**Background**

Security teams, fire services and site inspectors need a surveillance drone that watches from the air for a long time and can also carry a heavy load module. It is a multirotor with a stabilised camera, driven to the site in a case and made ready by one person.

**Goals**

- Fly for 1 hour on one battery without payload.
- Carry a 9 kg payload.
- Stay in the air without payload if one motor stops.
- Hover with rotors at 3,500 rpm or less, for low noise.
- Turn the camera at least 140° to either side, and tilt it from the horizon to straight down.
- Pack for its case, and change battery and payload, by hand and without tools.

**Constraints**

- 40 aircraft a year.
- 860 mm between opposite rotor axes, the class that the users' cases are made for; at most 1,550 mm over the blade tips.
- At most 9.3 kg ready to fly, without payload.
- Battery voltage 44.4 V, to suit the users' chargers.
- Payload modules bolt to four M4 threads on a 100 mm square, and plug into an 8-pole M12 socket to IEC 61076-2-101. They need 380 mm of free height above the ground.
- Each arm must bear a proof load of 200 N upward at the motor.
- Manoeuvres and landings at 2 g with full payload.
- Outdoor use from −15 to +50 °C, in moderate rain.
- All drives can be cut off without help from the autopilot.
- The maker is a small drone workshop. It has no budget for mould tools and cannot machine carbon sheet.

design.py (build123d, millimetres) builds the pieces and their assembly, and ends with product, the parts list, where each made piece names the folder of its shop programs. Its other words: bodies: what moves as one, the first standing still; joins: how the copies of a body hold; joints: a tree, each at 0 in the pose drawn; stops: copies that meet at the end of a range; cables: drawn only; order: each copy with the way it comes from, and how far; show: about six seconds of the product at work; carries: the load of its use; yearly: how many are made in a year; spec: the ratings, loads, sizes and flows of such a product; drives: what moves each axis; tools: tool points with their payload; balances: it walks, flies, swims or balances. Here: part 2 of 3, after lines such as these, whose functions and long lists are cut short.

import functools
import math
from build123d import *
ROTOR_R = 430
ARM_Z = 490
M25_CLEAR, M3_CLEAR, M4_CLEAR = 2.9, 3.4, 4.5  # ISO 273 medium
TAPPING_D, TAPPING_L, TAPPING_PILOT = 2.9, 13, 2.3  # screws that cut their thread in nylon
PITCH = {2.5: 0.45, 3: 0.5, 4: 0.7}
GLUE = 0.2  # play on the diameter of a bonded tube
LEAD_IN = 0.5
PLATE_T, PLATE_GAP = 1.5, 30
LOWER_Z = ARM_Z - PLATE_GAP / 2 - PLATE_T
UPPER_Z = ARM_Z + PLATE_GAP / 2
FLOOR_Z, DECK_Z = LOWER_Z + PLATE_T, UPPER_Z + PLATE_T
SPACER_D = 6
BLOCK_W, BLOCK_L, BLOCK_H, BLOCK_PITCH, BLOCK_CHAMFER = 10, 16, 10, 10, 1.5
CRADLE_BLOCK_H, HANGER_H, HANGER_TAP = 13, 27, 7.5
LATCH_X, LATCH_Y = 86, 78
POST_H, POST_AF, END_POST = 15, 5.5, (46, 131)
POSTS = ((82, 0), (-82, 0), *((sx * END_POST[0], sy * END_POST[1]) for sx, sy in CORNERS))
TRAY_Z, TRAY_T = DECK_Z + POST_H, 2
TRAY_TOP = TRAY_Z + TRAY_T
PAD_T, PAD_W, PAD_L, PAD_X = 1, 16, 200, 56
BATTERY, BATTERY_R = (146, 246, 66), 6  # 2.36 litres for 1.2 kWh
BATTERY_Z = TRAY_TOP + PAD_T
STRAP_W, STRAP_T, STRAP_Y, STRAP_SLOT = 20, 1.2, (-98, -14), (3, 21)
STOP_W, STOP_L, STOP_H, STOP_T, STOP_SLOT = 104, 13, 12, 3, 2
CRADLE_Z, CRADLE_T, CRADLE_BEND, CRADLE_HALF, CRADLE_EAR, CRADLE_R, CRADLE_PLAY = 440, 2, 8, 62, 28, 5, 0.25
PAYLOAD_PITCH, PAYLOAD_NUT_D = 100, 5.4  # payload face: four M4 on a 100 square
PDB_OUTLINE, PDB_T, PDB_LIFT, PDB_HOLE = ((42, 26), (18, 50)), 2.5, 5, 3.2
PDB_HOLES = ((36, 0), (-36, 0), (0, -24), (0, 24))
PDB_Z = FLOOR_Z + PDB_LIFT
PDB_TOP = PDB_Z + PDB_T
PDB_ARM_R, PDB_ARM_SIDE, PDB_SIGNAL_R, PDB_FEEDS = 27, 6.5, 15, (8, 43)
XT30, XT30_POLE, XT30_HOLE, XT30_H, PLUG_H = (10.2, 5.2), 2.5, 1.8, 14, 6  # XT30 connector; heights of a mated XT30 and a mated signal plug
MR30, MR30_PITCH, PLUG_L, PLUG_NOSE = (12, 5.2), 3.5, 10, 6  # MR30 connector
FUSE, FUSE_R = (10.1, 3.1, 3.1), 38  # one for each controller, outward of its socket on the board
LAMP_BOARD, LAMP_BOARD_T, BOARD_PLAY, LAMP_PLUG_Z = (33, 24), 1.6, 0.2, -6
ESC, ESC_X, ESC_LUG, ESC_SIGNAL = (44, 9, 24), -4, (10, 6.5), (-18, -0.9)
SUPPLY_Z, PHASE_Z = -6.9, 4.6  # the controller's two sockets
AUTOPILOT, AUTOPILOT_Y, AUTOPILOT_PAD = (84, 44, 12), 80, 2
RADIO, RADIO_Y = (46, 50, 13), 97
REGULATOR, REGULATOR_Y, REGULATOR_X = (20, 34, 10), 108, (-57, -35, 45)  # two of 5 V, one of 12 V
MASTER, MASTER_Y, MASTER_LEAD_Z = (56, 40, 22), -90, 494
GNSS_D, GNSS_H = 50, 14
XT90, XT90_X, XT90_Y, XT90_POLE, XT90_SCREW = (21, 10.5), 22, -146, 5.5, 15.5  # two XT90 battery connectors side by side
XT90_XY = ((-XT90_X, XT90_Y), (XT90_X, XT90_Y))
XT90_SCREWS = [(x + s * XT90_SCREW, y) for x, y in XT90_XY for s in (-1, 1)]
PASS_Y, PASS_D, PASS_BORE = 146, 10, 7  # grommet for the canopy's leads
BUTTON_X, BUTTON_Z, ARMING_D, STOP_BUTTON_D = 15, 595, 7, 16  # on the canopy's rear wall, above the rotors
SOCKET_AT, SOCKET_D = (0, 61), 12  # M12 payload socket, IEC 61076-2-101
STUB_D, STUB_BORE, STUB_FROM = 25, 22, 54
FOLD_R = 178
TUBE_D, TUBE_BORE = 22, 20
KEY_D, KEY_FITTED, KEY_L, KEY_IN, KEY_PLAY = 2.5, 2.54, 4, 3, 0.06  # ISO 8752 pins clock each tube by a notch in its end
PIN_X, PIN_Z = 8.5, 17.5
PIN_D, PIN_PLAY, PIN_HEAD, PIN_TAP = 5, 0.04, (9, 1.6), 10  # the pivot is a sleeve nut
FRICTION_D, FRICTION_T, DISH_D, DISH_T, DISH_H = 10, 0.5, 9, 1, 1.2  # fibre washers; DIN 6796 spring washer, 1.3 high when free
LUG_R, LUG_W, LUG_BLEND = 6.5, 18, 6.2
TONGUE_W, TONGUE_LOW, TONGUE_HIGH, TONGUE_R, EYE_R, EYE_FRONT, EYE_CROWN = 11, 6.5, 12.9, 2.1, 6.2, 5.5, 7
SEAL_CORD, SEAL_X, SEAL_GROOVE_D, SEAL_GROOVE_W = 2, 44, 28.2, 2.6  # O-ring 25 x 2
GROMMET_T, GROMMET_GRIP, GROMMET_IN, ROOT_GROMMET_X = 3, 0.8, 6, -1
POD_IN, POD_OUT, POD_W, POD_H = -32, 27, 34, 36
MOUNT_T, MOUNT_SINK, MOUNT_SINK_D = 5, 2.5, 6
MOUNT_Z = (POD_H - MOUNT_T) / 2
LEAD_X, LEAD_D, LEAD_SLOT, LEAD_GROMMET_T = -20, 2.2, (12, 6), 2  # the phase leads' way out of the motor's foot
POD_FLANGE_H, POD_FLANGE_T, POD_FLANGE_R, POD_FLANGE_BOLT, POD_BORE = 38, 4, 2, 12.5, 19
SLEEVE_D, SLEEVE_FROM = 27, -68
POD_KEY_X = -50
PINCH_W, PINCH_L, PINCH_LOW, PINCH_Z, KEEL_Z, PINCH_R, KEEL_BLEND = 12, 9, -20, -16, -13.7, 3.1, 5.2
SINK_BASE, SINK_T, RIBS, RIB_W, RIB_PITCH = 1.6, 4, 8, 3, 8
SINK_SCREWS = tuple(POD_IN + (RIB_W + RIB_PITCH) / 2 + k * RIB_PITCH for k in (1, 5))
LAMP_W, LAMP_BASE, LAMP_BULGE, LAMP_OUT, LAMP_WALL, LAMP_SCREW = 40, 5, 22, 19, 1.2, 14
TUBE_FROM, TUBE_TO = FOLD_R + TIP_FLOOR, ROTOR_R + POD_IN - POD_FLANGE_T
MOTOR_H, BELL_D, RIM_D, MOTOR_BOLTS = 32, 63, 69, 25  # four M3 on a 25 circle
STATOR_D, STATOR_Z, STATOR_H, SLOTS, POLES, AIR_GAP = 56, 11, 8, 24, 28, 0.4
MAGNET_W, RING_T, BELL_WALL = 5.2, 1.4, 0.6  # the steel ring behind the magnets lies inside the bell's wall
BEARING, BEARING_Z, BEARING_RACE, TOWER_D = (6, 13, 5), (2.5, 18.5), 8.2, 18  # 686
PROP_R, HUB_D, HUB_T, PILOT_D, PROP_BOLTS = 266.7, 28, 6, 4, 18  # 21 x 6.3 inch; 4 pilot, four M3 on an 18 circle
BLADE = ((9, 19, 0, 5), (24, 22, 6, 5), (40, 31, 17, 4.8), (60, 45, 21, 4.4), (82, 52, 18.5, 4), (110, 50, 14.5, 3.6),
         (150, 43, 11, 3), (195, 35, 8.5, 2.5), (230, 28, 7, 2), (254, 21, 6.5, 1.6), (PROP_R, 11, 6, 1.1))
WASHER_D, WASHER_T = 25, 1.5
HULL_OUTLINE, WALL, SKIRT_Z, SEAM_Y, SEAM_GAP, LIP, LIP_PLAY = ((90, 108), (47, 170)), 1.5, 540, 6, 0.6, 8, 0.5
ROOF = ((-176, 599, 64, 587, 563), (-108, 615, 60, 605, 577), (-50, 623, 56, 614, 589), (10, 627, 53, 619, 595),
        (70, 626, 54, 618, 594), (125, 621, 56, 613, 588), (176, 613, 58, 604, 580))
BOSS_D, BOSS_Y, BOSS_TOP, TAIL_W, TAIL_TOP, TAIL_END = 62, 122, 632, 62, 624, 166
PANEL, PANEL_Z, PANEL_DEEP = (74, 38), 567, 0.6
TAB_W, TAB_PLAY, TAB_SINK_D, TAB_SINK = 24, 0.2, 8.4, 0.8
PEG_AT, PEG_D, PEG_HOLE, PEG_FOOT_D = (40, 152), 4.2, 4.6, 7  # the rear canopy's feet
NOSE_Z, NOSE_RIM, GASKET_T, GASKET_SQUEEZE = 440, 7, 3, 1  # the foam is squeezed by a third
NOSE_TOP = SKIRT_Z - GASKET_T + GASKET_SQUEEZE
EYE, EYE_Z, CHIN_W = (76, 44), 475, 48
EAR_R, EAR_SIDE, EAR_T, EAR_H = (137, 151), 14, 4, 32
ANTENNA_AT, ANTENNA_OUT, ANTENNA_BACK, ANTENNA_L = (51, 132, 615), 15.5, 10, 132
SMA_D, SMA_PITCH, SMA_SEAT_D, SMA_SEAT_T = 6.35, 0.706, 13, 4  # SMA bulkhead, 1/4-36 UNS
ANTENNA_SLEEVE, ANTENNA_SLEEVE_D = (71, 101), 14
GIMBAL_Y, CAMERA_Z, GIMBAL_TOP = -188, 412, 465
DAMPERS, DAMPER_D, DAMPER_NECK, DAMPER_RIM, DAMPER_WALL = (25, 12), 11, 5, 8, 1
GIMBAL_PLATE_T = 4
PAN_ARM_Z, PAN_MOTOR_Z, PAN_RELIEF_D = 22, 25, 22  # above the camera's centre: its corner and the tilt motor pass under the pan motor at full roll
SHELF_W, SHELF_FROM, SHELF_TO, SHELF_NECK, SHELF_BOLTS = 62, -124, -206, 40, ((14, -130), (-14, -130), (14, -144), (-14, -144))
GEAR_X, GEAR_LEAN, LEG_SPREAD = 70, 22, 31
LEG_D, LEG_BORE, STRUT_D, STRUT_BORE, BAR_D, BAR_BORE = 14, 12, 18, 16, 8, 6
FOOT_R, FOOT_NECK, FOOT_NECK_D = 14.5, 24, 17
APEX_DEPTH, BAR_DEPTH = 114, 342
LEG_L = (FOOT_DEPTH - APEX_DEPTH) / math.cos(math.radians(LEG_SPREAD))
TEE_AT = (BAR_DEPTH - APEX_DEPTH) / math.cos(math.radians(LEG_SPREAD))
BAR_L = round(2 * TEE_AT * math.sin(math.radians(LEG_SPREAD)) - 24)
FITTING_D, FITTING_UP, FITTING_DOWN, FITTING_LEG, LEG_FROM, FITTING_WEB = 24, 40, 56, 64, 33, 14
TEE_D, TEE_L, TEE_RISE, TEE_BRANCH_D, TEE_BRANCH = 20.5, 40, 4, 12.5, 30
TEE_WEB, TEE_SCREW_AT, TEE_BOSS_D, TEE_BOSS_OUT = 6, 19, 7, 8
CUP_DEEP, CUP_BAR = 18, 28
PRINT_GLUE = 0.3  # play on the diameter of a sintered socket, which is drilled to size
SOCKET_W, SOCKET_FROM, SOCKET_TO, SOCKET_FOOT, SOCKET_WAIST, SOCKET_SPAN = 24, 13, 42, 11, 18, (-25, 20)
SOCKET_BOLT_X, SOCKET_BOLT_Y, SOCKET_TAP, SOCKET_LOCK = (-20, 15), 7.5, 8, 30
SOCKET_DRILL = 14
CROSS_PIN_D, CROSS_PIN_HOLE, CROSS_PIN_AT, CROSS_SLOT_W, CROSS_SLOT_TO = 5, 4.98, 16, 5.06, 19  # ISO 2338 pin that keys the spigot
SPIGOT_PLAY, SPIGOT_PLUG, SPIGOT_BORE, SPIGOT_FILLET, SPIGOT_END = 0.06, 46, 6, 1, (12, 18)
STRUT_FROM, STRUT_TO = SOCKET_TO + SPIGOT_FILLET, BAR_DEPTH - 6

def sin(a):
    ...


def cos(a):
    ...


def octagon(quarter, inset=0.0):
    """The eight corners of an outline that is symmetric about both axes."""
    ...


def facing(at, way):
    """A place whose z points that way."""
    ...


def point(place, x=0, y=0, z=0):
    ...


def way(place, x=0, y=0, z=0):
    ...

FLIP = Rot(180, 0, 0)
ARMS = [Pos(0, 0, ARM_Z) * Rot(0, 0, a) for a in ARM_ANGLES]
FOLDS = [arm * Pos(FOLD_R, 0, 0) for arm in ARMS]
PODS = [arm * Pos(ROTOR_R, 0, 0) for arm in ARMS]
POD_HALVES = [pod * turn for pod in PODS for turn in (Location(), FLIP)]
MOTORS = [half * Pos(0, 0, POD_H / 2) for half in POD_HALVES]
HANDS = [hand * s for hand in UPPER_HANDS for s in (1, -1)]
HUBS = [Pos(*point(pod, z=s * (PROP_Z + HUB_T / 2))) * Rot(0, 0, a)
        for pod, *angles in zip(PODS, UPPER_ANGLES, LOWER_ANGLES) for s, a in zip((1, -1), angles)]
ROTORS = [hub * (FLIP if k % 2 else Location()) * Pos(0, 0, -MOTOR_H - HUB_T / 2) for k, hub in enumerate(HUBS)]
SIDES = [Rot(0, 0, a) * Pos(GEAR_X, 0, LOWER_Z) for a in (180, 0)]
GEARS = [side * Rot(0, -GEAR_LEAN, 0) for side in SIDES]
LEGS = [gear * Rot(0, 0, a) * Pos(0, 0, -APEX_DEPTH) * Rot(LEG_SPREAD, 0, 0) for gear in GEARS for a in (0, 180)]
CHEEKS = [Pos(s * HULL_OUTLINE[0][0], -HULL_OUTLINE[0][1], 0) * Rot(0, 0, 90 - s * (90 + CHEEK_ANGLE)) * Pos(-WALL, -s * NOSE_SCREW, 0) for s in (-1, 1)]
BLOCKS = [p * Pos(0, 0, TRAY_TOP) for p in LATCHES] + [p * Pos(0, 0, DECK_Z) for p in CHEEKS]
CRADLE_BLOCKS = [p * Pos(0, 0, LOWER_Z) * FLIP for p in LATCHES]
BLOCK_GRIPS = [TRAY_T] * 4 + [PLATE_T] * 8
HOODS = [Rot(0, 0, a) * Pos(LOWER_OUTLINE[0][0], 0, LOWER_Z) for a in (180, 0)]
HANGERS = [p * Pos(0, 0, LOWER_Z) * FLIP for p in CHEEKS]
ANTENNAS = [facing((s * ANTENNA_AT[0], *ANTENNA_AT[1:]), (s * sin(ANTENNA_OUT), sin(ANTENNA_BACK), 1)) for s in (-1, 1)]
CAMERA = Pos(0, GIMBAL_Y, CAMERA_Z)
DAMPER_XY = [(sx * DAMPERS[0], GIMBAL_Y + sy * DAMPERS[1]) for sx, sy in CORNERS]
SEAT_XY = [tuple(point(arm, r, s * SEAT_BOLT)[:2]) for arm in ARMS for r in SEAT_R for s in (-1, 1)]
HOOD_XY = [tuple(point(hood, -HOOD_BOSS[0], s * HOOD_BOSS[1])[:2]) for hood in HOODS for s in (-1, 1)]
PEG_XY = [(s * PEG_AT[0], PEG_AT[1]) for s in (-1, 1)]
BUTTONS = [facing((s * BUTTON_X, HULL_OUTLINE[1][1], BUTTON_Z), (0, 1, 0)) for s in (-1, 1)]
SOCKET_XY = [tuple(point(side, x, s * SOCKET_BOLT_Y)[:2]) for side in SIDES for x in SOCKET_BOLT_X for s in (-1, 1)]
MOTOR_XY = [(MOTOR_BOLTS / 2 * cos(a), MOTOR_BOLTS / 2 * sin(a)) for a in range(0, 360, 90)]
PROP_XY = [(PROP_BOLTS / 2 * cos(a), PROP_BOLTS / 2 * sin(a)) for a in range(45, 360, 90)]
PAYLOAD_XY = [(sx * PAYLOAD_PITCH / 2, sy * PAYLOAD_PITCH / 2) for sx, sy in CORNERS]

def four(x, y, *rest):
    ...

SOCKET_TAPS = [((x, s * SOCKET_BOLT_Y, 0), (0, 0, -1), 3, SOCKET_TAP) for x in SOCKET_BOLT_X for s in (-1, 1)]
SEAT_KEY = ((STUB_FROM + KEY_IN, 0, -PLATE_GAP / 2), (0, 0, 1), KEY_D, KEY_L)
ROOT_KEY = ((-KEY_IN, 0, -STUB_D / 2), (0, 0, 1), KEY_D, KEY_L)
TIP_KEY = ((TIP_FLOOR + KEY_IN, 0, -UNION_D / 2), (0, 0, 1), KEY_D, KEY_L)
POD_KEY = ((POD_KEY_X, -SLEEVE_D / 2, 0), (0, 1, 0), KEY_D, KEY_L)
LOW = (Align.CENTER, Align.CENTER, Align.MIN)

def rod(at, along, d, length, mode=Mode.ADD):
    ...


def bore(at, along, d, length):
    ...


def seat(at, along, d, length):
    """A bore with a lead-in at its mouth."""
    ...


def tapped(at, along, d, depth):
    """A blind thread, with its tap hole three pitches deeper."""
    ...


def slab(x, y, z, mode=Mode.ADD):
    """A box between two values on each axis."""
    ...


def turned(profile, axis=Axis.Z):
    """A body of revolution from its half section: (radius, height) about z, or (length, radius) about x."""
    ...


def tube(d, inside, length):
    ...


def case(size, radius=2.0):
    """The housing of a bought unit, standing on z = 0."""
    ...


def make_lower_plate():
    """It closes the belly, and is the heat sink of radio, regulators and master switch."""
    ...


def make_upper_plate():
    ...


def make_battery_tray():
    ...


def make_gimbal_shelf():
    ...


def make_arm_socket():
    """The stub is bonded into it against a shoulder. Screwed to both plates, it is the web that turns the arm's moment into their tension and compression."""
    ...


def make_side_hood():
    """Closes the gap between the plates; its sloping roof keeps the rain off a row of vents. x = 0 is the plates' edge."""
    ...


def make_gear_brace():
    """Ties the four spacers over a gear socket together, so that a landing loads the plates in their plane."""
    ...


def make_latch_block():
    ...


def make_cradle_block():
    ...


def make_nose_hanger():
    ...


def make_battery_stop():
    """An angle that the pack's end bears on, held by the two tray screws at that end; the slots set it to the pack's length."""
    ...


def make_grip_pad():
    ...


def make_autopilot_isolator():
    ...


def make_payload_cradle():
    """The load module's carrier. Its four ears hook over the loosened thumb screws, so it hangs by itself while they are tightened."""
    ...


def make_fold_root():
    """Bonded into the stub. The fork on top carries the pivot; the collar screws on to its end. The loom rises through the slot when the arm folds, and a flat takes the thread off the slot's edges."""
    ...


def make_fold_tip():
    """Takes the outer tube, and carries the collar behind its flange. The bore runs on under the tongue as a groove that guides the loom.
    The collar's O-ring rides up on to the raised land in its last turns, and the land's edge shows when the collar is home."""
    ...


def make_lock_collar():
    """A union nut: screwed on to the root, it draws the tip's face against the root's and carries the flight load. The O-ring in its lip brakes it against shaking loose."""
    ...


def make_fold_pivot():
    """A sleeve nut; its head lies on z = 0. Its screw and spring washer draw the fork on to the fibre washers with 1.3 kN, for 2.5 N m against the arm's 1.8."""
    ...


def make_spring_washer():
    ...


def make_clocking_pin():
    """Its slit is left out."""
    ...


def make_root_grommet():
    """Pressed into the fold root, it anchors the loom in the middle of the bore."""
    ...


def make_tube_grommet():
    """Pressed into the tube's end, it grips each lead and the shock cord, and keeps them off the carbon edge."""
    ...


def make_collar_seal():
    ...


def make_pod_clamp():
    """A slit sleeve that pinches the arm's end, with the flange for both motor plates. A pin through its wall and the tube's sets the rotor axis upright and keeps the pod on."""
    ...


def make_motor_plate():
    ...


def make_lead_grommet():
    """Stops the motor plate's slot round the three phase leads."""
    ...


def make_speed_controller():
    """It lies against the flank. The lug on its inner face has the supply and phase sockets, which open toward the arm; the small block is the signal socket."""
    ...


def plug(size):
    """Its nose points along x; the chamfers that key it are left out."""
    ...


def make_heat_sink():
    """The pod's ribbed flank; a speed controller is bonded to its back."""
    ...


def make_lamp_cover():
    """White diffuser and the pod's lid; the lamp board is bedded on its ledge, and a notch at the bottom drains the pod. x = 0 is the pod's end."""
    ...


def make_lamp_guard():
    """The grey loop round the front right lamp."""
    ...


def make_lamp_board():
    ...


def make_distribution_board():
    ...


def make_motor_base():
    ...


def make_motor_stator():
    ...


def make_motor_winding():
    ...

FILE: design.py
def make_motor_magnets():
    """28 magnets in their steel ring."""
    with BuildPart() as piece:
        with BuildSketch(Plane.XY.offset(STATOR_Z - 1)):
            Circle(BELL_D / 2 - BELL_WALL)
            Circle(BELL_D / 2 - BELL_WALL - RING_T, mode=Mode.SUBTRACT)
            with PolarLocations(STATOR_D / 2 + AIR_GAP + 0.9, POLES):
                Rectangle(1.8, MAGNET_W)
        extrude(amount=STATOR_H + 2)
    return piece.part


def make_motor_bell():
    """The bell, with the flared cover of its cooling fan and the propeller's seat."""
    r, rim, top = BELL_D / 2, RIM_D / 2, BEARING_Z[1] + BEARING[2]
    body = turned([(BEARING[0] / 2, top), (4, top), (4, top + 1), (12, top + 1), (13, 30), (27, 28.5), (r - BELL_WALL, 26), (r - BELL_WALL, 7.6), (r, 7.6), (r, 22), (r + 1, 22.5),
                   (r + 1, 23.5), (rim, 26.5), (rim, 28.5), (rim - 3, 30), (14, MOTOR_H), (BEARING[0] / 2, MOTOR_H)])
    with BuildPart() as piece:
        add(body)
        for x, y in PROP_XY:
            bore((x, y, MOTOR_H), (0, 0, -1), 3, 6)
        with Locations((0, 0, 24.6)):
            with PolarLocations(r + 1, 12):
                Box(6, 10, 1.4, mode=Mode.SUBTRACT)
    return piece.part


def make_motor_shaft():
    """With the end screw and washer that carry the thrust into the lower bearing."""
    r, end = BEARING[0] / 2, MOTOR_H + HUB_T - 1
    return turned([(0, 0.3), (2.7, 0.3), (2.7, 1.7), (4, 1.7), (4, BEARING_Z[0]), (r, BEARING_Z[0]), (r, MOTOR_H), (PILOT_D / 2 - 0.02, MOTOR_H),
                   (PILOT_D / 2 - 0.02, end - LEAD_IN), (PILOT_D / 2 - LEAD_IN, end), (0, end)])


def make_bearing_inner_ring():
    return tube(BEARING_RACE, BEARING[0], BEARING[2])


def make_bearing_outer_ring():
    return tube(BEARING[1], BEARING_RACE + 0.3, BEARING[2])


def propeller(hand):
    """Two blades on one hub, which lies about z = 0. hand 1 lifts when it turns anticlockwise."""
    def section(r, chord, angle, thick):
        camber = 0.035 * chord * min(angle / 6, 1)

        def at(t, side):
            half = side * (5 * thick * (0.2969 * math.sqrt(t) - 0.126 * t - 0.3516 * t ** 2 + 0.2843 * t ** 3 - 0.1036 * t ** 4) + 0.25 * t)
            along, up = (0.4 - t) * chord, half + camber * (4 * t * (1 - t) - 0.9)
            return r, hand * (along * cos(angle) - up * sin(angle)), along * sin(angle) + up * cos(angle)

        steps = (0.02, 0.08, 0.2, 0.4, 0.7, 1)
        upper, lower = [at(t, 1) for t in steps], [at(t, -1) for t in steps]
        skin = Edge.make_spline([Vector(p) for p in (*upper[::-1], at(0, 1), *lower)], parameters=[-1, -0.72, -0.44, -0.25, -0.12, -0.05, 0, 0.05, 0.12, 0.25, 0.44, 0.72, 1])
        return Face(Wire([skin, Edge.make_line(lower[-1], upper[-1])]))

    with BuildPart() as blade:
        loft([section(*row) for row in BLADE])
    with BuildPart() as piece:
        Cylinder(HUB_D / 2, HUB_T, rotation=(0, 0, 90))
        with PolarLocations(0, 2):
            add(blade.part)
        Hole(PILOT_D / 2)
        with Locations(*PROP_XY):
            Hole(3.2 / 2)
    return piece.part


def make_propeller_ccw():
    return propeller(1)


def make_propeller_cw():
    return propeller(-1)


def make_propeller_washer():
    with BuildPart() as piece:
        with BuildSketch():
            Circle(WASHER_D / 2)
            Circle(M4_CLEAR / 2, mode=Mode.SUBTRACT)
            with Locations(*PROP_XY):
                Circle(M3_CLEAR / 2, mode=Mode.SUBTRACT)
        extrude(amount=WASHER_T)
    return piece.part


# ---------------------------------------------------------------- canopy and nose, in the aircraft's frame
@functools.cache
def hull(inset=0.0):
    """The faceted body under the domed roof, or the room that lies so far inside it."""
    wide, low = HULL_OUTLINE[0][0] + 6, SKIRT_Z - 30
    with BuildPart() as piece:
        for y, crown, x, crease, side in ROOF:
            edge = side - 6 * (crease - side) / (wide - 6 - x) - 1.3 * inset
            x, crease, crown = x - 0.3 * inset, crease - 1.1 * inset, crown - 1.03 * inset
            with BuildSketch(Plane.XZ.offset(-y)):
                with BuildLine():
                    Polyline((-x, crease), (-wide, edge), (-wide, low), (wide, low), (wide, edge), (x, crease))
                    ThreePointArc((x, crease), (0, crown), (-x, crease))
                make_face()
        loft()
        with BuildSketch(Plane.XY.offset(SKIRT_Z - inset)):
            Polygon(*octagon(HULL_OUTLINE, inset), align=None)
        extrude(amount=120, mode=Mode.INTERSECT)
    return piece.part


def canopy_tabs(sy):
    """They stand on the tray. Their slots drop over the loosened thumb screws, whose collars then enter the counterbores and lock the canopy down."""
    for sx in (-1, 1):
        y, inner, level = (sy * LATCH_Y - TAB_W / 2, sy * LATCH_Y + TAB_W / 2), HULL_OUTLINE[0][0] - WALL, TRAY_TOP + BLOCK_H / 2
        slab((sx * (LATCH_X + TAB_PLAY), sx * inner), y, (TRAY_TOP, SKIRT_Z + 12))
        slab((sx * (LATCH_X + 1), sx * (inner + 1)), y, (SKIRT_Z + 1, SKIRT_Z + 12))
        bore((sx * LATCH_X, sy * LATCH_Y, level), (sx, 0, 0), M4_CLEAR, 5)
        slab((sx * LATCH_X, sx * inner), (sy * LATCH_Y - M4_CLEAR / 2, sy * LATCH_Y + M4_CLEAR / 2), (TRAY_TOP, level), Mode.SUBTRACT)
        bore((sx * inner, sy * LATCH_Y, level), (-sx, 0, 0), TAB_SINK_D, TAB_SINK)


def make_front_canopy():
    """A ledge inside its lower edge bears on the nose's gasket."""
    outer, room, ledge, front = hull(), hull(WALL), nose_band(WALL / 2, NOSE_RIM), -HULL_OUTLINE[1][1]
    with BuildPart() as piece:
        add(outer)
        add(room, mode=Mode.SUBTRACT)
        split(bisect_by=Plane.XZ.offset(SEAM_GAP / 2 - SEAM_Y))
        with BuildSketch(Plane.XZ.offset(-front)):
            with Locations((0, PANEL_Z)):
                RectangleRounded(*PANEL, 4)
        extrude(amount=-PANEL_DEEP, mode=Mode.SUBTRACT)
        with BuildSketch(Plane.XY.offset(SKIRT_Z)):
            add(ledge)
        extrude(amount=WALL)
        canopy_tabs(-1)
    return piece.part


def make_rear_canopy():
    """With the boss over the satellite receiver, the antenna seats, and a lip that the front half laps. It stays on when the battery is changed,
    and stands by itself on its tabs and two pegged feet."""
    outer, room, core, lip_out, lip_in = hull(), hull(WALL), hull(WALL / 2), hull(WALL + LIP_PLAY), hull(2 * WALL + LIP_PLAY)
    with BuildPart() as lip:
        add(lip_out)
        slab((-100, 100), (SEAM_Y - LIP, SEAM_Y + 2), (SKIRT_Z + 1, 700), Mode.INTERSECT)
    with BuildPart() as rib:
        add(core)
        slab((-100, 100), (SEAM_Y + 1, SEAM_Y + 5), (SKIRT_Z + 1, 700), Mode.INTERSECT)
        add(lip.part)
        add(lip_in, mode=Mode.SUBTRACT)
    with BuildPart() as boss:
        rod((0, BOSS_Y, 600), (0, 0, 1), BOSS_D, BOSS_TOP - 600)
        fillet(boss.edges().sort_by(Axis.Z)[-1], 3)
    with BuildPart() as tail:
        slab((1 - TAIL_W / 2, TAIL_W / 2 - 1), (BOSS_Y, TAIL_END), (600, TAIL_TOP))
        fillet(tail.edges().filter_by(Axis.Z).group_by(Axis.Y)[-1], 6)
        fillet(tail.edges().group_by(Axis.Z)[-1].filter_by(lambda e: e.center().Y > BOSS_Y + 1), 2)
    with BuildPart() as piece:
        add(outer)
        add(boss.part)
        add(tail.part)
        add(room, mode=Mode.SUBTRACT)
        bore((0, BOSS_Y, 590), (0, 0, 1), BOSS_D - 2 * WALL - 1, BOSS_TOP - WALL - 590)
        slab((4 - TAIL_W / 2, TAIL_W / 2 - 4), (BOSS_Y, TAIL_END - 3), (590, TAIL_TOP - WALL), Mode.SUBTRACT)
        split(bisect_by=Plane.XZ.offset(-SEAM_GAP / 2 - SEAM_Y), keep=Keep.BOTTOM)
        add(rib.part)
        for p in ANTENNAS:
            bore(point(p), way(p, z=1), SMA_SEAT_D - 3, 8)
            rod(point(p), way(p, z=-1), SMA_SEAT_D, SMA_SEAT_T + 2)
            bore(point(p), way(p, z=-1), SMA_D + 0.25, 12)
        canopy_tabs(1)
        for x, y in PEG_XY:
            slab((x - 1, x + 1), (y, HULL_OUTLINE[1][1] - WALL / 2), (SKIRT_Z + 1, SKIRT_Z + 12))
            rod((x, y, TRAY_TOP), (0, 0, 1), PEG_FOOT_D, SKIRT_Z + 12 - TRAY_TOP)
            rod((x, y, TRAY_Z), (0, 0, 1), PEG_D, TRAY_T)
            with Locations(facing((x, y, TRAY_Z), (0, 0, -1))):
                Cone(PEG_D / 2, PEG_D / 2 - 1, 1.5, align=LOW)
        for p, d in zip(BUTTONS, (STOP_BUTTON_D, ARMING_D)):
            bore(point(p), way(p, z=-1), d + 0.3, 2 * WALL)
    return piece.part


def nose_band(outside, inside):
    """The strip along the front and both cheeks, between two insets of the hull's outline."""
    with BuildSketch() as band:
        Polygon(*octagon(HULL_OUTLINE, outside), align=None)
        Polygon(*octagon(HULL_OUTLINE, inside), align=None, mode=Mode.SUBTRACT)
        with Locations((0, -HULL_OUTLINE[0][1])):
            Rectangle(200, 100, align=(Align.CENTER, Align.MAX), mode=Mode.INTERSECT)
    return band.sketch


def make_nose():
    """The mask under the canopy, with the window for the gimbal and an ear beside each front arm."""
    wall, rim, front = nose_band(0, WALL), nose_band(0, NOSE_RIM), HULL_OUTLINE[1][1]
    with BuildPart() as piece:
        with BuildSketch(Plane.XY.offset(NOSE_Z)):
            add(wall)
        extrude(amount=NOSE_TOP - NOSE_Z)
        with BuildSketch(Plane.XY.offset(NOSE_Z), Plane.XY.offset(NOSE_TOP - WALL)):
            add(rim)
        extrude(amount=WALL)
        for arm, s in zip(ARMS, (1, -1)):
            bore(point(arm, EAR_R[0] - 20), way(arm, 1), STUB_D + 2, 40)
            with Locations(arm * Pos(EAR_R[0] + 2, s * (EAR_SIDE + EAR_T / 2), 0)):
                Box(EAR_R[1] - EAR_R[0] - 2, EAR_T, EAR_H, align=(Align.MIN, Align.CENTER, Align.CENTER))
        with BuildSketch(Plane.XZ.offset(front + 1)):
            with Locations((0, EYE_Z)):
                SlotOverall(*EYE)
                Rectangle(CHIN_W, EYE_Z - NOSE_Z + 1, align=(Align.CENTER, Align.MAX))
        extrude(amount=-NOSE_RIM - 2, mode=Mode.SUBTRACT)
        for p in CHEEKS:
            for z in (DECK_Z + BLOCK_H / 2, LOWER_Z - HANGER_H + BLOCK_H / 2):
                bore(point(p, -1, 0, z), way(p, 1), M4_CLEAR, WALL + 2)
    return piece.part


def make_canopy_gasket():
    band = nose_band(0.2, NOSE_RIM)
    with BuildPart() as piece:
        extrude(band, amount=GASKET_T, dir=(0, 0, 1))
    return piece.part


def make_antenna():
    """Semi-rigid stalk on an SMA stud, with its flanged cap."""
    high = ANTENNA_SLEEVE[1]
    return turned([(0, -12), (SMA_D / 2, -12), (SMA_D / 2, 0), (4.5, 0), (4.5, 2), (3.2, 3), (2.8, 20), (1.7, 24), (1.7, high), (10.5, high), (10.5, high + 3),
                   (8.5, high + 4.5), (6.8, ANTENNA_L - 1.5), (5.5, ANTENNA_L), (0, ANTENNA_L)])


def make_antenna_sleeve():
    low, high = ANTENNA_SLEEVE
    return turned([(1.7, low - 2), (3, low - 2), (ANTENNA_SLEEVE_D / 2, low), (ANTENNA_SLEEVE_D / 2, high), (1.7, high)])


# ---------------------------------------------------------------- gimbal camera, bought; the origin is where its axes meet
def make_gimbal_base():
    top = GIMBAL_TOP - CAMERA_Z
    with BuildPart() as piece:
        with BuildSketch(Plane.XY.offset(top)):
            RectangleRounded(60, 36, 6)
        extrude(amount=-GIMBAL_PLATE_T)
        with BuildSketch(Plane.XY.offset(top)):
            RectangleRounded(40, 38, 4)
        extrude(amount=-17)
        rod((0, 0, top - 17), (0, 0, -1), 8, 8)
        for x, y in four(*DAMPERS):
            bore((x, y, top), (0, 0, -1), DAMPER_NECK, GIMBAL_PLATE_T)
    return piece.part


def make_gimbal_pan_arm():
    top = GIMBAL_TOP - CAMERA_Z - 17.2
    with BuildPart() as piece:
        rod((0, 0, top), (0, 0, -1), 26, top - PAN_MOTOR_Z)
        slab((-8, 8), (0, 38), (PAN_ARM_Z, 26))
        slab((-8, 8), (33, 38), (0, 26))
        rod((0, 25, 0), (0, 1, 0), 24, 13.5)
        bore((0, 0, top), (0, 0, -1), 8.1, 8)
        bore((0, 0, PAN_ARM_Z), (0, 0, 1), PAN_RELIEF_D, PAN_MOTOR_Z - PAN_ARM_Z)
        bore((0, 25, 0), (0, 1, 0), 8.1, 8)
    return piece.part


def make_gimbal_roll_arm():
    with BuildPart() as piece:
        with BuildSketch(Plane.XY.offset(-6)):
            RectangleRounded(54, 49.6, 10)
            RectangleRounded(46, 41, 5, mode=Mode.SUBTRACT)
            Rectangle(80, 30, align=(Align.CENTER, Align.MAX), mode=Mode.SUBTRACT)
        extrude(amount=12)
        rod((-15.7, 0, 0), (-1, 0, 0), 23, 13)
        rod((15.7, 0, 0), (1, 0, 0), 15, 12)
        rod((0, 24, 0), (0, 1, 0), 8, 8.8)
        bore((-23, 0, 0), (1, 0, 0), 6.1, 46)
    return piece.part


def make_gimbal_camera():
    with BuildPart() as piece:
        Box(31, 30, 29)
        fillet(piece.edges().filter_by(Axis.X), 7)
        rod((0, -14, 0), (0, -1, 0), 19, 5)
        bore((0, -19, 0), (0, 1, 0), 14, 1.5)
        rod((-22.8, 0, 0), (1, 0, 0), 6, 45.6)
    return piece.part


def make_gimbal_damper():
    """A hollow ball whose ends button into the gimbal's plate and the shelf. On four of them the gimbal sways at 19 Hz, a third of the rotors' speed."""
    h, neck, rim, r, inner = FLOOR_Z - GIMBAL_TOP, DAMPER_NECK / 2, DAMPER_RIM / 2, DAMPER_D / 2, DAMPER_NECK / 2 - DAMPER_WALL
    low, high = -GIMBAL_PLATE_T, h + PLATE_T
    with BuildPart() as piece:
        with BuildSketch(Plane.XZ):
            with BuildLine():
                Polyline((rim, 0), (neck, 0), (neck, low), (rim, low), (neck, low - 1.5), (inner, low - 1.5), (inner, DAMPER_WALL), (rim - 0.6, DAMPER_WALL))
                ThreePointArc((rim - 0.6, DAMPER_WALL), (r - DAMPER_WALL, h / 2), (rim - 0.6, h - DAMPER_WALL))
                Polyline((rim - 0.6, h - DAMPER_WALL), (inner, h - DAMPER_WALL), (inner, high + 1.5), (neck, high + 1.5), (rim, high), (neck, high), (neck, h), (rim, h))
                ThreePointArc((rim, h), (r, h / 2), (rim, 0))
            make_face()
        revolve(axis=Axis.Z)
    return piece.part


# ---------------------------------------------------------------- landing gear
def socket_outline():
    """The gear socket from the front: a foot under the plate, and a barrel along the strut."""
    def along(depth, side):
        return depth * sin(GEAR_LEAN) + side * cos(GEAR_LEAN), -depth * cos(GEAR_LEAN) + side * sin(GEAR_LEAN)

    x0, x1, half = *SOCKET_SPAN, SOCKET_W / 2
    shoulder = (x1 - half * cos(GEAR_LEAN)) / sin(GEAR_LEAN)
    waist = along(SOCKET_WAIST, -half)
    with BuildSketch() as side:
        Polygon((x0, 0), (x0, -SOCKET_FOOT), (x0 + 9, -SOCKET_FOOT), waist, along(SOCKET_TO, -half), along(SOCKET_TO, half), along(shoulder, half), (x1, 0), align=None)
        fillet(side.vertices().filter_by(lambda v: math.dist((v.X, v.Y), waist) < 0.01 or math.dist((v.X, v.Y), (x0 + 9, -SOCKET_FOOT)) < 0.01), 8)
    return side.sketch


def make_gear_socket():
    down, side = (sin(GEAR_LEAN), 0, -cos(GEAR_LEAN)), socket_outline()
    with BuildPart() as piece:
        with BuildSketch(Plane.XZ):
            add(side)
        extrude(amount=SOCKET_W / 2, both=True)
        seat(Vector(down) * SOCKET_TO, -Vector(down), STRUT_D, SOCKET_TO - SOCKET_FROM)
        bore(Vector(down) * SOCKET_TO, -Vector(down), SOCKET_DRILL, 2 * SOCKET_TO)
        bore(Vector(down) * SOCKET_LOCK, (0, -1, 0), M4_CLEAR, SOCKET_W)
        bore(Vector(down) * CROSS_PIN_AT + (0, -SOCKET_W / 2, 0), (0, 1, 0), CROSS_PIN_HOLE, SOCKET_W)
        for hole in SOCKET_TAPS:
            tapped(*hole)
    return piece.part


def make_strut_spigot():
    """Bonded into the strut, as far as the leg fitting. Its slot takes the twist on the socket's cross pin, either way round; the thumb screw only keeps it in."""
    r, plug, c, end, blend = (STRUT_D - SPIGOT_PLAY) / 2, (STRUT_BORE - GLUE) / 2, LEAD_IN, -SOCKET_TO - SPIGOT_PLUG, SPIGOT_FILLET
    inner, (hollow, deep) = SPIGOT_BORE / 2, SPIGOT_END
    with BuildPart() as piece:
        with BuildSketch(Plane.XZ) as half:
            Polygon((inner, -SOCKET_FROM), (inner, end + deep), (hollow / 2, end + deep), (hollow / 2, end), (plug - c, end), (plug, end + c), (plug, -SOCKET_TO), (r, -SOCKET_TO),
                    (r, -SOCKET_FROM - 1), (r - 1, -SOCKET_FROM), align=None)
            fillet(half.vertices().filter_by(lambda v: math.dist((v.X, v.Y), (plug, -SOCKET_TO)) < 0.01), blend)
        revolve(axis=Axis.Z)
        slab((-CROSS_SLOT_W / 2, CROSS_SLOT_W / 2), (-STRUT_D, STRUT_D), (-CROSS_SLOT_TO, 0), Mode.SUBTRACT)
        bore((0, -STRUT_D / 2, -SOCKET_LOCK), (0, 1, 0), 4, STRUT_D)
    return piece.part


def make_cross_pin():
    r, c = CROSS_PIN_D / 2, LEAD_IN
    return turned([(0, 0), (r - c, 0), (r, c), (r, SOCKET_W - c), (r - c, SOCKET_W), (0, SOCKET_W)])


def make_leg_fitting():
    """Joins both legs to the strut; the origin is where their axes meet."""
    legs = [(0, s * sin(LEG_SPREAD), -cos(LEG_SPREAD)) for s in (-1, 1)]
    sleeve = turned([(0, -FITTING_DOWN), (FITTING_D / 2, -FITTING_DOWN), (FITTING_D / 2, FITTING_UP - 8), (FITTING_D / 2 - 1.5, FITTING_UP), (0, FITTING_UP)])
    reach = FITTING_LEG - 8
    with BuildPart() as piece:
        add(sleeve)
        for leg in legs:
            rod((0, 0, 0), leg, TEE_D, FITTING_LEG)
        with BuildSketch(Plane.YZ):
            Polygon((0, 0), (-reach * sin(LEG_SPREAD), -reach * cos(LEG_SPREAD)), (reach * sin(LEG_SPREAD), -reach * cos(LEG_SPREAD)), align=None)
        extrude(amount=FITTING_WEB / 2, both=True)
        seat((0, 0, FITTING_UP), (0, 0, -1), STRUT_D + PRINT_GLUE, FITTING_UP + FITTING_DOWN)
        for leg in legs:
            seat(Vector(leg) * FITTING_LEG, -Vector(leg), LEG_D + PRINT_GLUE, FITTING_LEG - LEG_FROM)
    return piece.part


def make_leg_tee():
    """z runs up the leg; the branch takes the crossbar, which a screw pins."""
    r, bar, low, high = TEE_D / 2, (0, -cos(LEG_SPREAD), sin(LEG_SPREAD)), TEE_RISE - TEE_L / 2, TEE_RISE + TEE_L / 2
    sleeve = turned([(0, low), (r - 1.5, low), (r, low + 4), (r, high - 4), (r - 1.5, high), (0, high)])
    with BuildPart() as piece:
        add(sleeve)
        rod((0, 0, 0), bar, TEE_BRANCH_D, TEE_BRANCH)
        with BuildSketch(Plane.YZ):
            Polygon((0, 0), (bar[1] * (TEE_BRANCH - 1), bar[2] * (TEE_BRANCH - 1)), (bar[1] * (TEE_BRANCH - 1) + 2, 5), (2 - r, low + 4), align=None)
        extrude(amount=TEE_WEB / 2, both=True)
        pin = Vector(bar) * TEE_SCREW_AT + (TEE_BOSS_OUT, 0, 0)
        rod(pin, (-1, 0, 0), TEE_BOSS_D, 2 * TEE_BOSS_OUT)
        bore(pin, (-1, 0, 0), TAPPING_PILOT, 2 * TEE_BOSS_OUT)
        seat((0, 0, low), (0, 0, 1), LEG_D + PRINT_GLUE, TEE_L)
        seat(Vector(bar) * TEE_BRANCH, -Vector(bar), BAR_D + PRINT_GLUE, TEE_BRANCH + BAR_L / 2 - TEE_AT * sin(LEG_SPREAD))
    return piece.part


def make_strut_tee():
    r, floor = STRUT_D / 2 + 2, BAR_DEPTH - STRUT_TO
    cup = turned([(0, -2), (5, -2), (r, floor - 1), (r, floor + CUP_DEEP), (0, floor + CUP_DEEP)])
    with BuildPart() as piece:
        add(cup)
        rod((0, -CUP_BAR / 2, 0), (0, 1, 0), TEE_BRANCH_D, CUP_BAR)
        seat((0, 0, floor + CUP_DEEP), (0, 0, -1), STRUT_D + PRINT_GLUE, CUP_DEEP)
        for s in (-1, 1):
            seat((0, s * CUP_BAR / 2, 0), (0, -s, 0), BAR_D + PRINT_GLUE, CUP_BAR / 2 + 1)
    return piece.part


def make_foot():
    """Pear-shaped."""
    with BuildPart() as piece:
        with BuildSketch(Plane.XZ):
            with BuildLine():
                shoulder = (FOOT_R * cos(16), FOOT_R * sin(16))
                RadiusArc((0, -FOOT_R), shoulder, -FOOT_R)
                Polyline(shoulder, (FOOT_NECK_D / 2, FOOT_NECK), (0, FOOT_NECK), (0, -FOOT_R))
            make_face()
        revolve(axis=Axis.Z)
        seat((0, 0, FOOT_NECK), (0, 0, -1), LEG_D + PRINT_GLUE, FOOT_NECK)
    return piece.part


# ---------------------------------------------------------------- bought tubes, units and fasteners
TUBES = {"Arm stub": (STUB_D, STUB_BORE, FOLD_R - STUB_FROM), "Arm tube": (TUBE_D, TUBE_BORE, TUBE_TO - TUBE_FROM),
         "Leg": (LEG_D, LEG_BORE, round(LEG_L - LEG_FROM, 1)), "Strut": (STRUT_D, STRUT_BORE, STRUT_TO - STRUT_FROM), "Crossbar": (BAR_D, BAR_BORE, BAR_L)}


def make_arm_stub():
    d, inside, length = TUBES["Arm stub"]
    stock = tube(d, inside, length)
    with BuildPart() as piece:
        add(stock)
        with BuildSketch(Plane.YZ):
            with Locations((0, 0), (0, length)):
                SlotCenterToCenter(2 * KEY_IN + LEAD_IN, KEY_FITTED + KEY_PLAY, rotation=90)
        extrude(amount=d, mode=Mode.SUBTRACT)
    return piece.part


def make_arm_tube():
    d, inside, length = TUBES["Arm tube"]
    stock = tube(d, inside, length)
    with BuildPart() as piece:
        add(stock)
        with BuildSketch(Plane.YZ):
            SlotCenterToCenter(2 * KEY_IN + LEAD_IN, KEY_FITTED + KEY_PLAY, rotation=90)
        extrude(amount=d, mode=Mode.SUBTRACT)
        bore((0, 0, ROTOR_R + POD_KEY_X - TUBE_FROM), (0, -1, 0), KEY_FITTED + KEY_PLAY, d)
    return piece.part


def make_crossbar():
    d, inside, length = TUBES["Crossbar"]
    stock = tube(d, inside, length)
    with BuildPart() as piece:
        add(stock)
        for s in (-1, 1):
            bore((-d, 0, length / 2 + s * (TEE_AT * sin(LEG_SPREAD) - TEE_SCREW_AT)), (1, 0, 0), 3, 2 * d)
    return piece.part

def make_battery():
    with BuildPart() as piece:
        with BuildSketch():
            RectangleRounded(*BATTERY[:2], BATTERY_R + 2)
        extrude(amount=BATTERY[2])
        fillet(piece.edges().group_by(Axis.Z)[-1], BATTERY_R)
    return piece.part


def make_battery_strap():
    w, low, high = BATTERY[0], TRAY_Z - BATTERY_Z, BATTERY[2]
    with BuildPart() as piece:
        with BuildSketch(Plane.XZ) as loop:
            for grow, mode in ((STRAP_T, Mode.ADD), (0, Mode.SUBTRACT)):
                with BuildSketch(mode=Mode.PRIVATE) as ring:
                    with Locations((0, (low + high) / 2)):
                        Rectangle(w + 2 * grow, high - low + 2 * grow)
                    fillet(ring.vertices().group_by(Axis.Y)[-1], BATTERY_R + grow)
                add(ring.sketch, mode=mode)
        extrude(amount=STRAP_W / 2, both=True)
    return piece.part


def make_battery_socket():
    """Panel half of the XT90, with its flange on z = 0."""
    with BuildPart() as piece:
        with BuildSketch(Plane.XY.offset(-8)):
            RectangleRounded(*XT90, 2)
        extrude(amount=20)
        with BuildSketch():
            SlotOverall(XT90[0] + 18, XT90[1] + 2)
        extrude(amount=4)
        for s in (-1, 1):
            bore((s * XT90_SCREW, 0, 0), (0, 0, 1), 3, 4)
        slab((1.5 - XT90[0] / 2, XT90[0] / 2 - 1.5), (1.5 - XT90[1] / 2, XT90[1] / 2 - 1.5), (3, 12), Mode.SUBTRACT)
    return piece.part


def make_battery_plug():
    with BuildPart() as piece:
        slab((1.5 - XT90[0] / 2, XT90[0] / 2 - 1.5), (1.5 - XT90[1] / 2, XT90[1] / 2 - 1.5), (3, 12))
        with BuildSketch(Plane.XY.offset(12)):
            RectangleRounded(*XT90, 2)
        extrude(amount=14)
    return piece.part


def make_tray_grommet():
    """Its groove sits in the tray, whose underside is z = 0."""
    inner, groove, rim = PASS_BORE / 2, PASS_D / 2, PASS_D / 2 + 1.5
    return turned([(inner, -1.5), (rim, -1.5), (rim, 0), (groove, 0), (groove, TRAY_T), (rim, TRAY_T), (rim, TRAY_T + 1.5), (inner, TRAY_T + 1.5)])


def make_payload_socket():
    """Its flange lies under the lower plate, at z = 0."""
    return turned([(0, -4), (4.2, -4), (4.2, -12), (6, -12), (6, -3), (8.5, -3), (8.5, 0), (SOCKET_D / 2, 0), (SOCKET_D / 2, 10), (0, 10)])


def make_arming_switch():
    """Its shoulder is at z = 0, against the inside of the wall."""
    r = ARMING_D / 2
    return turned([(0, -12), (4.75, -12), (4.75, 0), (r, 0), (r, 6), (2, 6), (2, 10), (0, 10)])


def make_stop_button():
    """Its bezel is at z = 0, against the outside of the wall."""
    r = STOP_BUTTON_D / 2
    return turned([(0, -20), (r - 1, -20), (r - 1, -10), (r, -10), (r, 0), (9.5, 0), (9.5, 3), (6, 3), (6, 6), (11, 6), (11, 10), (8, 12), (0, 12)])


def hexagon(af, height, d):
    """A nut or a standoff."""
    with BuildPart() as piece:
        with BuildSketch():
            RegularPolygon(af / 2, 6, major_radius=False)
            Circle(d / 2, mode=Mode.SUBTRACT)
        extrude(amount=height)
    return piece.part


def make_lock_nut():
    body = hexagon(5.5, 2.4, 3)
    with BuildPart() as piece:
        add(body)
        rod((0, 0, 2.4), (0, 0, 1), 5, 1.6)
        bore((0, 0, 0), (0, 0, 1), 3, 4)
    return piece.part


def make_clinch_nut():
    return turned([(2, -0.9), (PAYLOAD_NUT_D / 2, -0.9), (PAYLOAD_NUT_D / 2, 0), (3.95, 0), (3.95, 2), (2, 2)])


def make_thumb_screw():
    """DIN 464 M4 x 10."""
    return turned([(0, -10), (1.6, -10), (2, -9.6), (2, 0), (4, 0), (4, 6), (7.6, 6), (8, 6.4), (8, 9.1), (7.6, 9.5), (0, 9.5)])


@functools.cache
def screw(name):
    """A socket cap (ISO4762), button head (ISO7380) or pan head tapping screw."""
    kind, size = name.split()
    d, length = map(float, size.lstrip("M").split("x"))
    tip = [(0.38 * d, -length), (d / 2, 0.12 * d - length)]
    if kind == "ISO4762":
        head, high, key = {3: (5.5, 3, 2.5)}[d]
        crown = [(head / 2, 0.9 * high), (head / 2 - 0.1 * high, high)]
    elif kind == "TAPPING":
        head, high, key = 5.5, 2.4, 1.8
        crown, tip = [(head / 2, 1.4), (1.8, high)], [(0.3, -length), (d / 2, 0.8 * d - length)]
    else:
        head, high, key = {2.5: (4.7, 1.4, 1.5), 3: (5.7, 1.65, 2), 4: (7.6, 2.2, 2.5)}[d]
        crown = [(head / 2, 0.15 * high), (0.42 * head, 0.55 * high), (0.24 * head, high)]
    body = turned([(0, -length), *tip, (d / 2, 0), (head / 2, 0), *crown, (0, high)])
    with BuildPart() as piece:
        add(body)
        with BuildSketch(Plane.XY.offset(high)):
            RegularPolygon(key / 2, 6, major_radius=False)
        extrude(amount=-0.55 * high, mode=Mode.SUBTRACT)
    return piece.part


SCREWS = {"Arm screw, thread lock": "ISO7380 M4x8", "Gear bolt, thread lock": "ISO4762 M3x40", "Block screw, thread lock": "ISO7380 M3x8", "Post screw, thread lock": "ISO7380 M3x8",
          "Tray screw, thread lock": "ISO7380 M3x8", "Stop screw, thread lock": "ISO7380 M3x12", "Shelf screw": "ISO7380 M3x8", "Board screw": "ISO7380 M3x16",
          "Pivot screw, thread lock": "ISO7380 M4x8", "Socket screw, thread lock": "ISO7380 M3x6", "Nose screw, thread lock": "ISO7380 M4x10",
          "Motor screw, thread lock": "ISO7380 M3x8", "Flange screw, thread lock": "ISO7380 M2.5x10", "Pinch screw, thread lock": "ISO4762 M3x12",
          "Sink screw, thread lock": "ISO7380 M2.5x6", "Lamp screw, thread lock": "ISO7380 M2.5x10", "Propeller screw, thread lock": "ISO7380 M3x12",
          "Hood screw": f"TAPPING {TAPPING_D}x{TAPPING_L}", "Tee screw": f"TAPPING {TAPPING_D}x{TAPPING_L}"}


def copies(shape, places):
    return [place * shape for place in places]


def screws(name, places):
    return copies(screw(SCREWS[name]), places)


def on(z, spots, turn=Location()):
    return [Pos(x, y, z) * turn for x, y in spots]


OUT = Rot(0, 90, 0)  # z along the arm, outward
ACROSS = Rot(90, 0, 0)  # z toward -y
UPRIGHT = Plane.YZ.location  # z along the arm, y up
TUBE_GROMMET_R = TUBE_TO - GROMMET_IN - GROMMET_T
STOPS = [Rot(0, 0, a) * Pos(0, END_POST[1], TRAY_TOP) for a in (0, 180)]
PIVOTS = [p * Pos(PIN_X, 0, PIN_Z) * ACROSS for p in FOLDS]
KEYS = [p * facing(*key[:2]) for places, key in ((ARMS, SEAT_KEY), (FOLDS, ROOT_KEY), (FOLDS, TIP_KEY), (PODS, POD_KEY)) for p in places]
PLUG_X, PLUG_Y = ESC_X + ESC[0] / 2 - ESC_LUG[0], POD_W / 2 - ESC[1] - ESC_LUG[1] / 2
THUMB_SCREWS = ([p * Pos(CRADLE_PLAY + CRADLE_T, 0, CRADLE_BLOCK_H - BLOCK_H / 2) * OUT for p in CRADLE_BLOCKS]
                + [p * Pos(HULL_OUTLINE[0][0] - WALL - TAB_SINK - LATCH_X, 0, BLOCK_H / 2) * OUT for p in BLOCKS[:4]]
                + [gear * Pos(0, -SOCKET_W / 2, -SOCKET_LOCK) * ACROSS for gear in GEARS])

if __name__ == "__main__":
    assembly = Compound(children=[
        Pos(0, 0, LOWER_Z) * make_lower_plate(),  # Lower plate-1
        Pos(0, 0, UPPER_Z) * make_upper_plate(),  # Upper plate-1
        Pos(0, 0, TRAY_Z) * make_battery_tray(),  # Battery tray-1
        Pos(0, 0, FLOOR_Z) * make_gimbal_shelf(),  # Gimbal shelf-1
        *copies(make_arm_socket(), ARMS),  # Arm socket
        *screws("Arm screw, thread lock", on(LOWER_Z, SEAT_XY, FLIP) + on(DECK_Z, SEAT_XY)),  # Arm screw, thread lock
        *copies(make_lock_nut(), on(LOWER_Z, (*SHELF_BOLTS, *PDB_HOLES), FLIP)),  # Lock nut
        *screws("Shelf screw", on(FLOOR_Z + PLATE_T, SHELF_BOLTS)),  # Shelf screw
        *copies(tube(SPACER_D, 3.2, PLATE_GAP), on(FLOOR_Z, SOCKET_XY)),  # Frame spacer
        *copies(make_gear_brace(), [p * Pos(0, 0, PLATE_T) for p in SIDES]),  # Gear brace
        *screws("Gear bolt, thread lock", on(DECK_Z, SOCKET_XY)),  # Gear bolt, thread lock
        *copies(make_side_hood(), HOODS),  # Side hood
        *screws("Hood screw", on(LOWER_Z, HOOD_XY, FLIP)),  # Hood screw
        *copies(make_latch_block(), BLOCKS),  # Latch block
        *copies(make_cradle_block(), CRADLE_BLOCKS),  # Cradle block
        *copies(make_nose_hanger(), HANGERS),  # Nose hanger
        *screws("Block screw, thread lock", [p * Pos(-BLOCK_W / 2, s * BLOCK_PITCH / 2, -t) * FLIP for p, t in zip(BLOCKS + CRADLE_BLOCKS + HANGERS, BLOCK_GRIPS) for s in (-1, 1)]),  # Block screw, thread lock
        *copies(hexagon(POST_AF, POST_H, 3), on(DECK_Z, POSTS)),  # Tray post
        *screws("Post screw, thread lock", on(UPPER_Z, POSTS, FLIP)),  # Post screw, thread lock
        *screws("Tray screw, thread lock", on(TRAY_TOP, POSTS[:2])),  # Tray screw, thread lock
        *copies(make_battery_stop(), STOPS),  # Battery stop
        *screws("Stop screw, thread lock", on(TRAY_TOP + STOP_T, POSTS[2:])),  # Stop screw, thread lock
        *copies(make_grip_pad(), on(TRAY_TOP, ((-PAD_X, 0), (PAD_X, 0)))),  # Grip pad
        Pos(0, 0, BATTERY_Z) * make_battery(),  # Battery-1
        *copies(make_battery_strap(), on(BATTERY_Z, [(0, y) for y in STRAP_Y])),  # Battery strap
        *copies(make_battery_socket(), on(TRAY_TOP, XT90_XY)),  # Battery socket
        *copies(make_battery_plug(), on(TRAY_TOP, XT90_XY)),  # Battery plug
        *screws("Socket screw, thread lock", on(TRAY_Z, XT90_SCREWS, FLIP)),  # Socket screw, thread lock
        Pos(0, PASS_Y, TRAY_Z) * make_tray_grommet(),  # Tray grommet-1
        Pos(0, 0, CRADLE_Z) * make_payload_cradle(),  # Payload cradle-1
        *copies(make_clinch_nut(), on(CRADLE_Z + CRADLE_T, PAYLOAD_XY)),  # Payload nut
        *copies(make_thumb_screw(), THUMB_SCREWS),  # Thumb screw
        Pos(0, 0, PDB_Z) * make_distribution_board(),  # Distribution board-1
        *copies(case(FUSE, 0.3), [p * Pos(FUSE_R, s * PDB_ARM_SIDE, PDB_TOP - ARM_Z) for p in ARMS for s in (1, -1)]),  # Motor fuse
        *copies(tube(SPACER_D, 3.2, PDB_LIFT), on(FLOOR_Z, PDB_HOLES)),  # Board spacer
        *screws("Board screw", on(PDB_TOP, PDB_HOLES)),  # Board screw
        Pos(0, MASTER_Y, FLOOR_Z) * case(MASTER),  # Master switch-1
        *copies(case(REGULATOR), on(FLOOR_Z, [(x, REGULATOR_Y) for x in REGULATOR_X[:2]])),  # Regulator 5 V
        Pos(REGULATOR_X[2], REGULATOR_Y, FLOOR_Z) * case(REGULATOR),  # Regulator 12 V-1
        Pos(0, AUTOPILOT_Y, DECK_Z) * make_autopilot_isolator(),  # Autopilot isolator-1
        Pos(0, AUTOPILOT_Y, DECK_Z + AUTOPILOT_PAD) * case(AUTOPILOT, 3),  # Autopilot-1
        Pos(0, RADIO_Y, FLOOR_Z) * case(RADIO),  # Mesh radio-1
        Pos(0, BOSS_Y, BOSS_TOP - WALL - GNSS_H) * case((GNSS_D, GNSS_D, GNSS_H), GNSS_D / 2 - 1),  # Satellite receiver-1
        BUTTONS[0] * make_stop_button(),  # Stop button-1
        BUTTONS[0] * Pos(0, 0, -WALL) * FLIP * hexagon(19, 3, STOP_BUTTON_D),  # Stop button nut-1
        BUTTONS[1] * Pos(0, 0, -WALL) * make_arming_switch(),  # Arming switch-1
        BUTTONS[1] * hexagon(10, 2, ARMING_D),  # Switch nut-1
        Pos(*SOCKET_AT, LOWER_Z) * make_payload_socket(),  # Payload socket-1
        Pos(*SOCKET_AT, FLOOR_Z) * hexagon(15, 3, SOCKET_D),  # Payload socket nut-1
        make_front_canopy(),  # Front canopy-1
        make_rear_canopy(),  # Rear canopy-1
        make_nose(),  # Nose-1
        Pos(0, 0, NOSE_TOP) * make_canopy_gasket(),  # Canopy gasket-1
        *screws("Nose screw, thread lock", [p * Pos(WALL, 0, z) * OUT for p in CHEEKS for z in (DECK_Z + BLOCK_H / 2, LOWER_Z - HANGER_H + BLOCK_H / 2)]),  # Nose screw, thread lock
        *copies(make_antenna(), ANTENNAS),  # Antenna
        *copies(make_antenna_sleeve(), ANTENNAS),  # Antenna sleeve
        *copies(hexagon(8, 2, SMA_D), [p * Pos(0, 0, -SMA_SEAT_T - 2) * FLIP for p in ANTENNAS]),  # Antenna nut
        *copies(make_gimbal_damper(), on(GIMBAL_TOP, DAMPER_XY)),  # Gimbal damper
        CAMERA * make_gimbal_base(),  # Gimbal base-1
        CAMERA * make_gimbal_pan_arm(),  # Gimbal pan arm-1
        CAMERA * make_gimbal_roll_arm(),  # Gimbal roll arm-1
        CAMERA * make_gimbal_camera(),  # Gimbal camera-1
        *copies(make_gear_socket(), SIDES),  # Gear socket
        *copies(make_cross_pin(), [p * Pos(0, SOCKET_W / 2, -CROSS_PIN_AT) * ACROSS for p in GEARS]),  # Cross pin
        *copies(make_strut_spigot(), GEARS),  # Strut spigot
        *copies(tube(*TUBES["Strut"]), [p * Pos(0, 0, -STRUT_TO) for p in GEARS]),  # Strut
        *copies(make_leg_fitting(), [p * Pos(0, 0, -APEX_DEPTH) for p in GEARS]),  # Leg fitting
        *copies(make_strut_tee(), [p * Pos(0, 0, -BAR_DEPTH) for p in GEARS]),  # Strut tee
        *copies(make_crossbar(), [p * Pos(0, BAR_L / 2, -BAR_DEPTH) * ACROSS for p in GEARS]),  # Crossbar
        *copies(tube(*TUBES["Leg"]), [p * Pos(0, 0, -LEG_L) for p in LEGS]),  # Leg
        *copies(make_leg_tee(), [p * Pos(0, 0, -TEE_AT) for p in LEGS]),  # Leg tee
        *screws("Tee screw", [p * Pos(TEE_BOSS_OUT, -TEE_SCREW_AT * cos(LEG_SPREAD), TEE_SCREW_AT * sin(LEG_SPREAD) - TEE_AT) * OUT for p in LEGS]),  # Tee screw
        *copies(make_foot(), [p * Pos(0, 0, -LEG_L) for p in LEGS]),  # Foot
        *copies(make_arm_stub(), [p * Pos(STUB_FROM, 0, 0) * OUT for p in ARMS]),  # Arm stub
        *copies(make_clocking_pin(), KEYS),  # Clocking pin
        *copies(make_root_grommet(), [p * Pos(ROOT_GROMMET_X, 0, 0) * UPRIGHT for p in FOLDS]),  # Root grommet
        *copies(make_fold_root(), FOLDS),  # Fold root
        *copies(make_fold_tip(), FOLDS),  # Fold tip
        *copies(make_fold_pivot(), [p * FLIP * Pos(0, 0, LUG_W / 2) for p in PIVOTS]),  # Fold pivot
        *copies(tube(FRICTION_D, PIN_D + 0.2, FRICTION_T), [p * turn * Pos(0, 0, TONGUE_W / 2) for p in PIVOTS for turn in (Location(), FLIP)]),  # Friction washer
        *copies(make_spring_washer(), [p * Pos(0, 0, LUG_W / 2) for p in PIVOTS]),  # Spring washer
        *screws("Pivot screw, thread lock", [p * Pos(0, 0, LUG_W / 2 + DISH_H) for p in PIVOTS]),  # Pivot screw, thread lock
        *copies(make_lock_collar(), FOLDS),  # Lock collar
        *copies(make_collar_seal(), [p * Pos(SEAL_X, 0, 0) * OUT for p in FOLDS]),  # Collar seal
        *copies(make_arm_tube(), [p * Pos(TUBE_FROM, 0, 0) * OUT for p in ARMS]),  # Arm tube
        *copies(make_tube_grommet(), [p * Pos(TUBE_GROMMET_R, 0, 0) * UPRIGHT for p in ARMS]),  # Tube grommet
        *copies(make_pod_clamp(), PODS),  # Pod clamp
        *screws("Pinch screw, thread lock", [p * Pos(SLEEVE_FROM + PINCH_L / 2, -PINCH_W / 2, PINCH_Z) * ACROSS for p in PODS]),  # Pinch screw, thread lock
        *copies(make_motor_plate(), POD_HALVES),  # Motor plate
        *screws("Flange screw, thread lock", [p * Pos(POD_IN - POD_FLANGE_T, s * POD_FLANGE_BOLT, MOUNT_Z) * OUT * FLIP for p in POD_HALVES for s in (-1, 1)]),  # Flange screw, thread lock
        *copies(make_heat_sink(), POD_HALVES),  # Heat sink
        *copies(make_speed_controller(), POD_HALVES),  # Speed controller
        *copies(plug(XT30), [p * Pos(PLUG_X, PLUG_Y, SUPPLY_Z) for p in POD_HALVES]),  # Supply plug
        *copies(plug(MR30), [p * Pos(PLUG_X, PLUG_Y, PHASE_Z) for p in POD_HALVES]),  # Phase plug
        *copies(make_lead_grommet(), [p * Pos(LEAD_X, 0, -LEAD_GROMMET_T) for p in MOTORS]),  # Lead grommet
        *screws("Sink screw, thread lock", [p * Pos(x, POD_W / 2 + SINK_BASE, z) * ACROSS * FLIP for p in POD_HALVES for x in SINK_SCREWS for z in (-MOUNT_Z, MOUNT_Z)]),  # Sink screw, thread lock
        *copies(make_lamp_board(), [p * Pos(POD_OUT + BOARD_PLAY, 0, 0) * UPRIGHT for p in PODS]),  # Lamp board
        *copies(make_lamp_cover(), [p * Pos(POD_OUT, 0, 0) for p in PODS]),  # Lamp cover
        *screws("Lamp screw, thread lock", [p * Pos(POD_OUT + LAMP_BASE, y, z) * OUT for p in PODS for y, z in four(LAMP_SCREW, MOUNT_Z)]),  # Lamp screw, thread lock
        PODS[1] * Pos(POD_OUT, 0, 0) * make_lamp_guard(),  # Lamp guard-1
        *screws("Motor screw, thread lock", [p * Pos(x, y, MOUNT_SINK - MOUNT_T) * FLIP for p in MOTORS for x, y in MOTOR_XY]),  # Motor screw, thread lock
        *copies(make_motor_base(), MOTORS),  # Motor base
        *copies(make_motor_stator(), MOTORS),  # Motor stator
        *copies(make_motor_winding(), MOTORS),  # Motor winding
        *copies(make_bearing_outer_ring(), [p * Pos(0, 0, z) for p in MOTORS for z in BEARING_Z]),  # Motor bearing outer ring
        *copies(make_bearing_inner_ring(), [p * Pos(0, 0, z) for p in MOTORS for z in BEARING_Z]),  # Motor bearing inner ring
        *copies(make_motor_shaft(), ROTORS),  # Motor shaft
        *copies(make_motor_magnets(), ROTORS),  # Motor magnets
        *copies(make_motor_bell(), ROTORS),  # Motor bell
        *copies(make_propeller_ccw(), [p for p, hand in zip(HUBS, HANDS) if hand > 0]),  # Propeller CCW
        *copies(make_propeller_cw(), [p for p, hand in zip(HUBS, HANDS) if hand < 0]),  # Propeller CW
        *copies(make_propeller_washer(), [p * Pos(0, 0, MOTOR_H + HUB_T) for p in ROTORS]),  # Propeller washer
        *screws("Propeller screw, thread lock", [p * Pos(x, y, MOTOR_H + HUB_T + WASHER_T) for p in ROTORS for x, y in PROP_XY]),  # Propeller screw, thread lock
    ])


# ---------------------------------------------------------------- product
def some(name, k, each=1):
    """The k-th set of so many copies."""
    return [f"{name}-{k * each + i + 1}" for i in range(each)]


def one(name, k=0):
    return f"{name}-{k + 1}"


def run(name, first, last):
    return [f"{name}-{i}" for i in range(first, last + 1)]


def thread(male, d, start, end, pitch=None):
    return {"male": male, "d": d, "pitch": pitch or PITCH[d], "from": list(start), "to": list(end)}


def made(name, material, finish, **more):
    return {name: {"folder": name.lower().replace(" ", "_"), "material": material, "finish": finish, **more}}


def bought(name, what, material, finish, grams, **more):
    return {name: {"bought": what, "material": material, "finish": finish, "grams": grams, **more}}


def put(what, source=None, travel=40):
    what = [what] if isinstance(what, str) else what
    return {"put": what, "from": source, "travel": travel} if source else {"put": what}
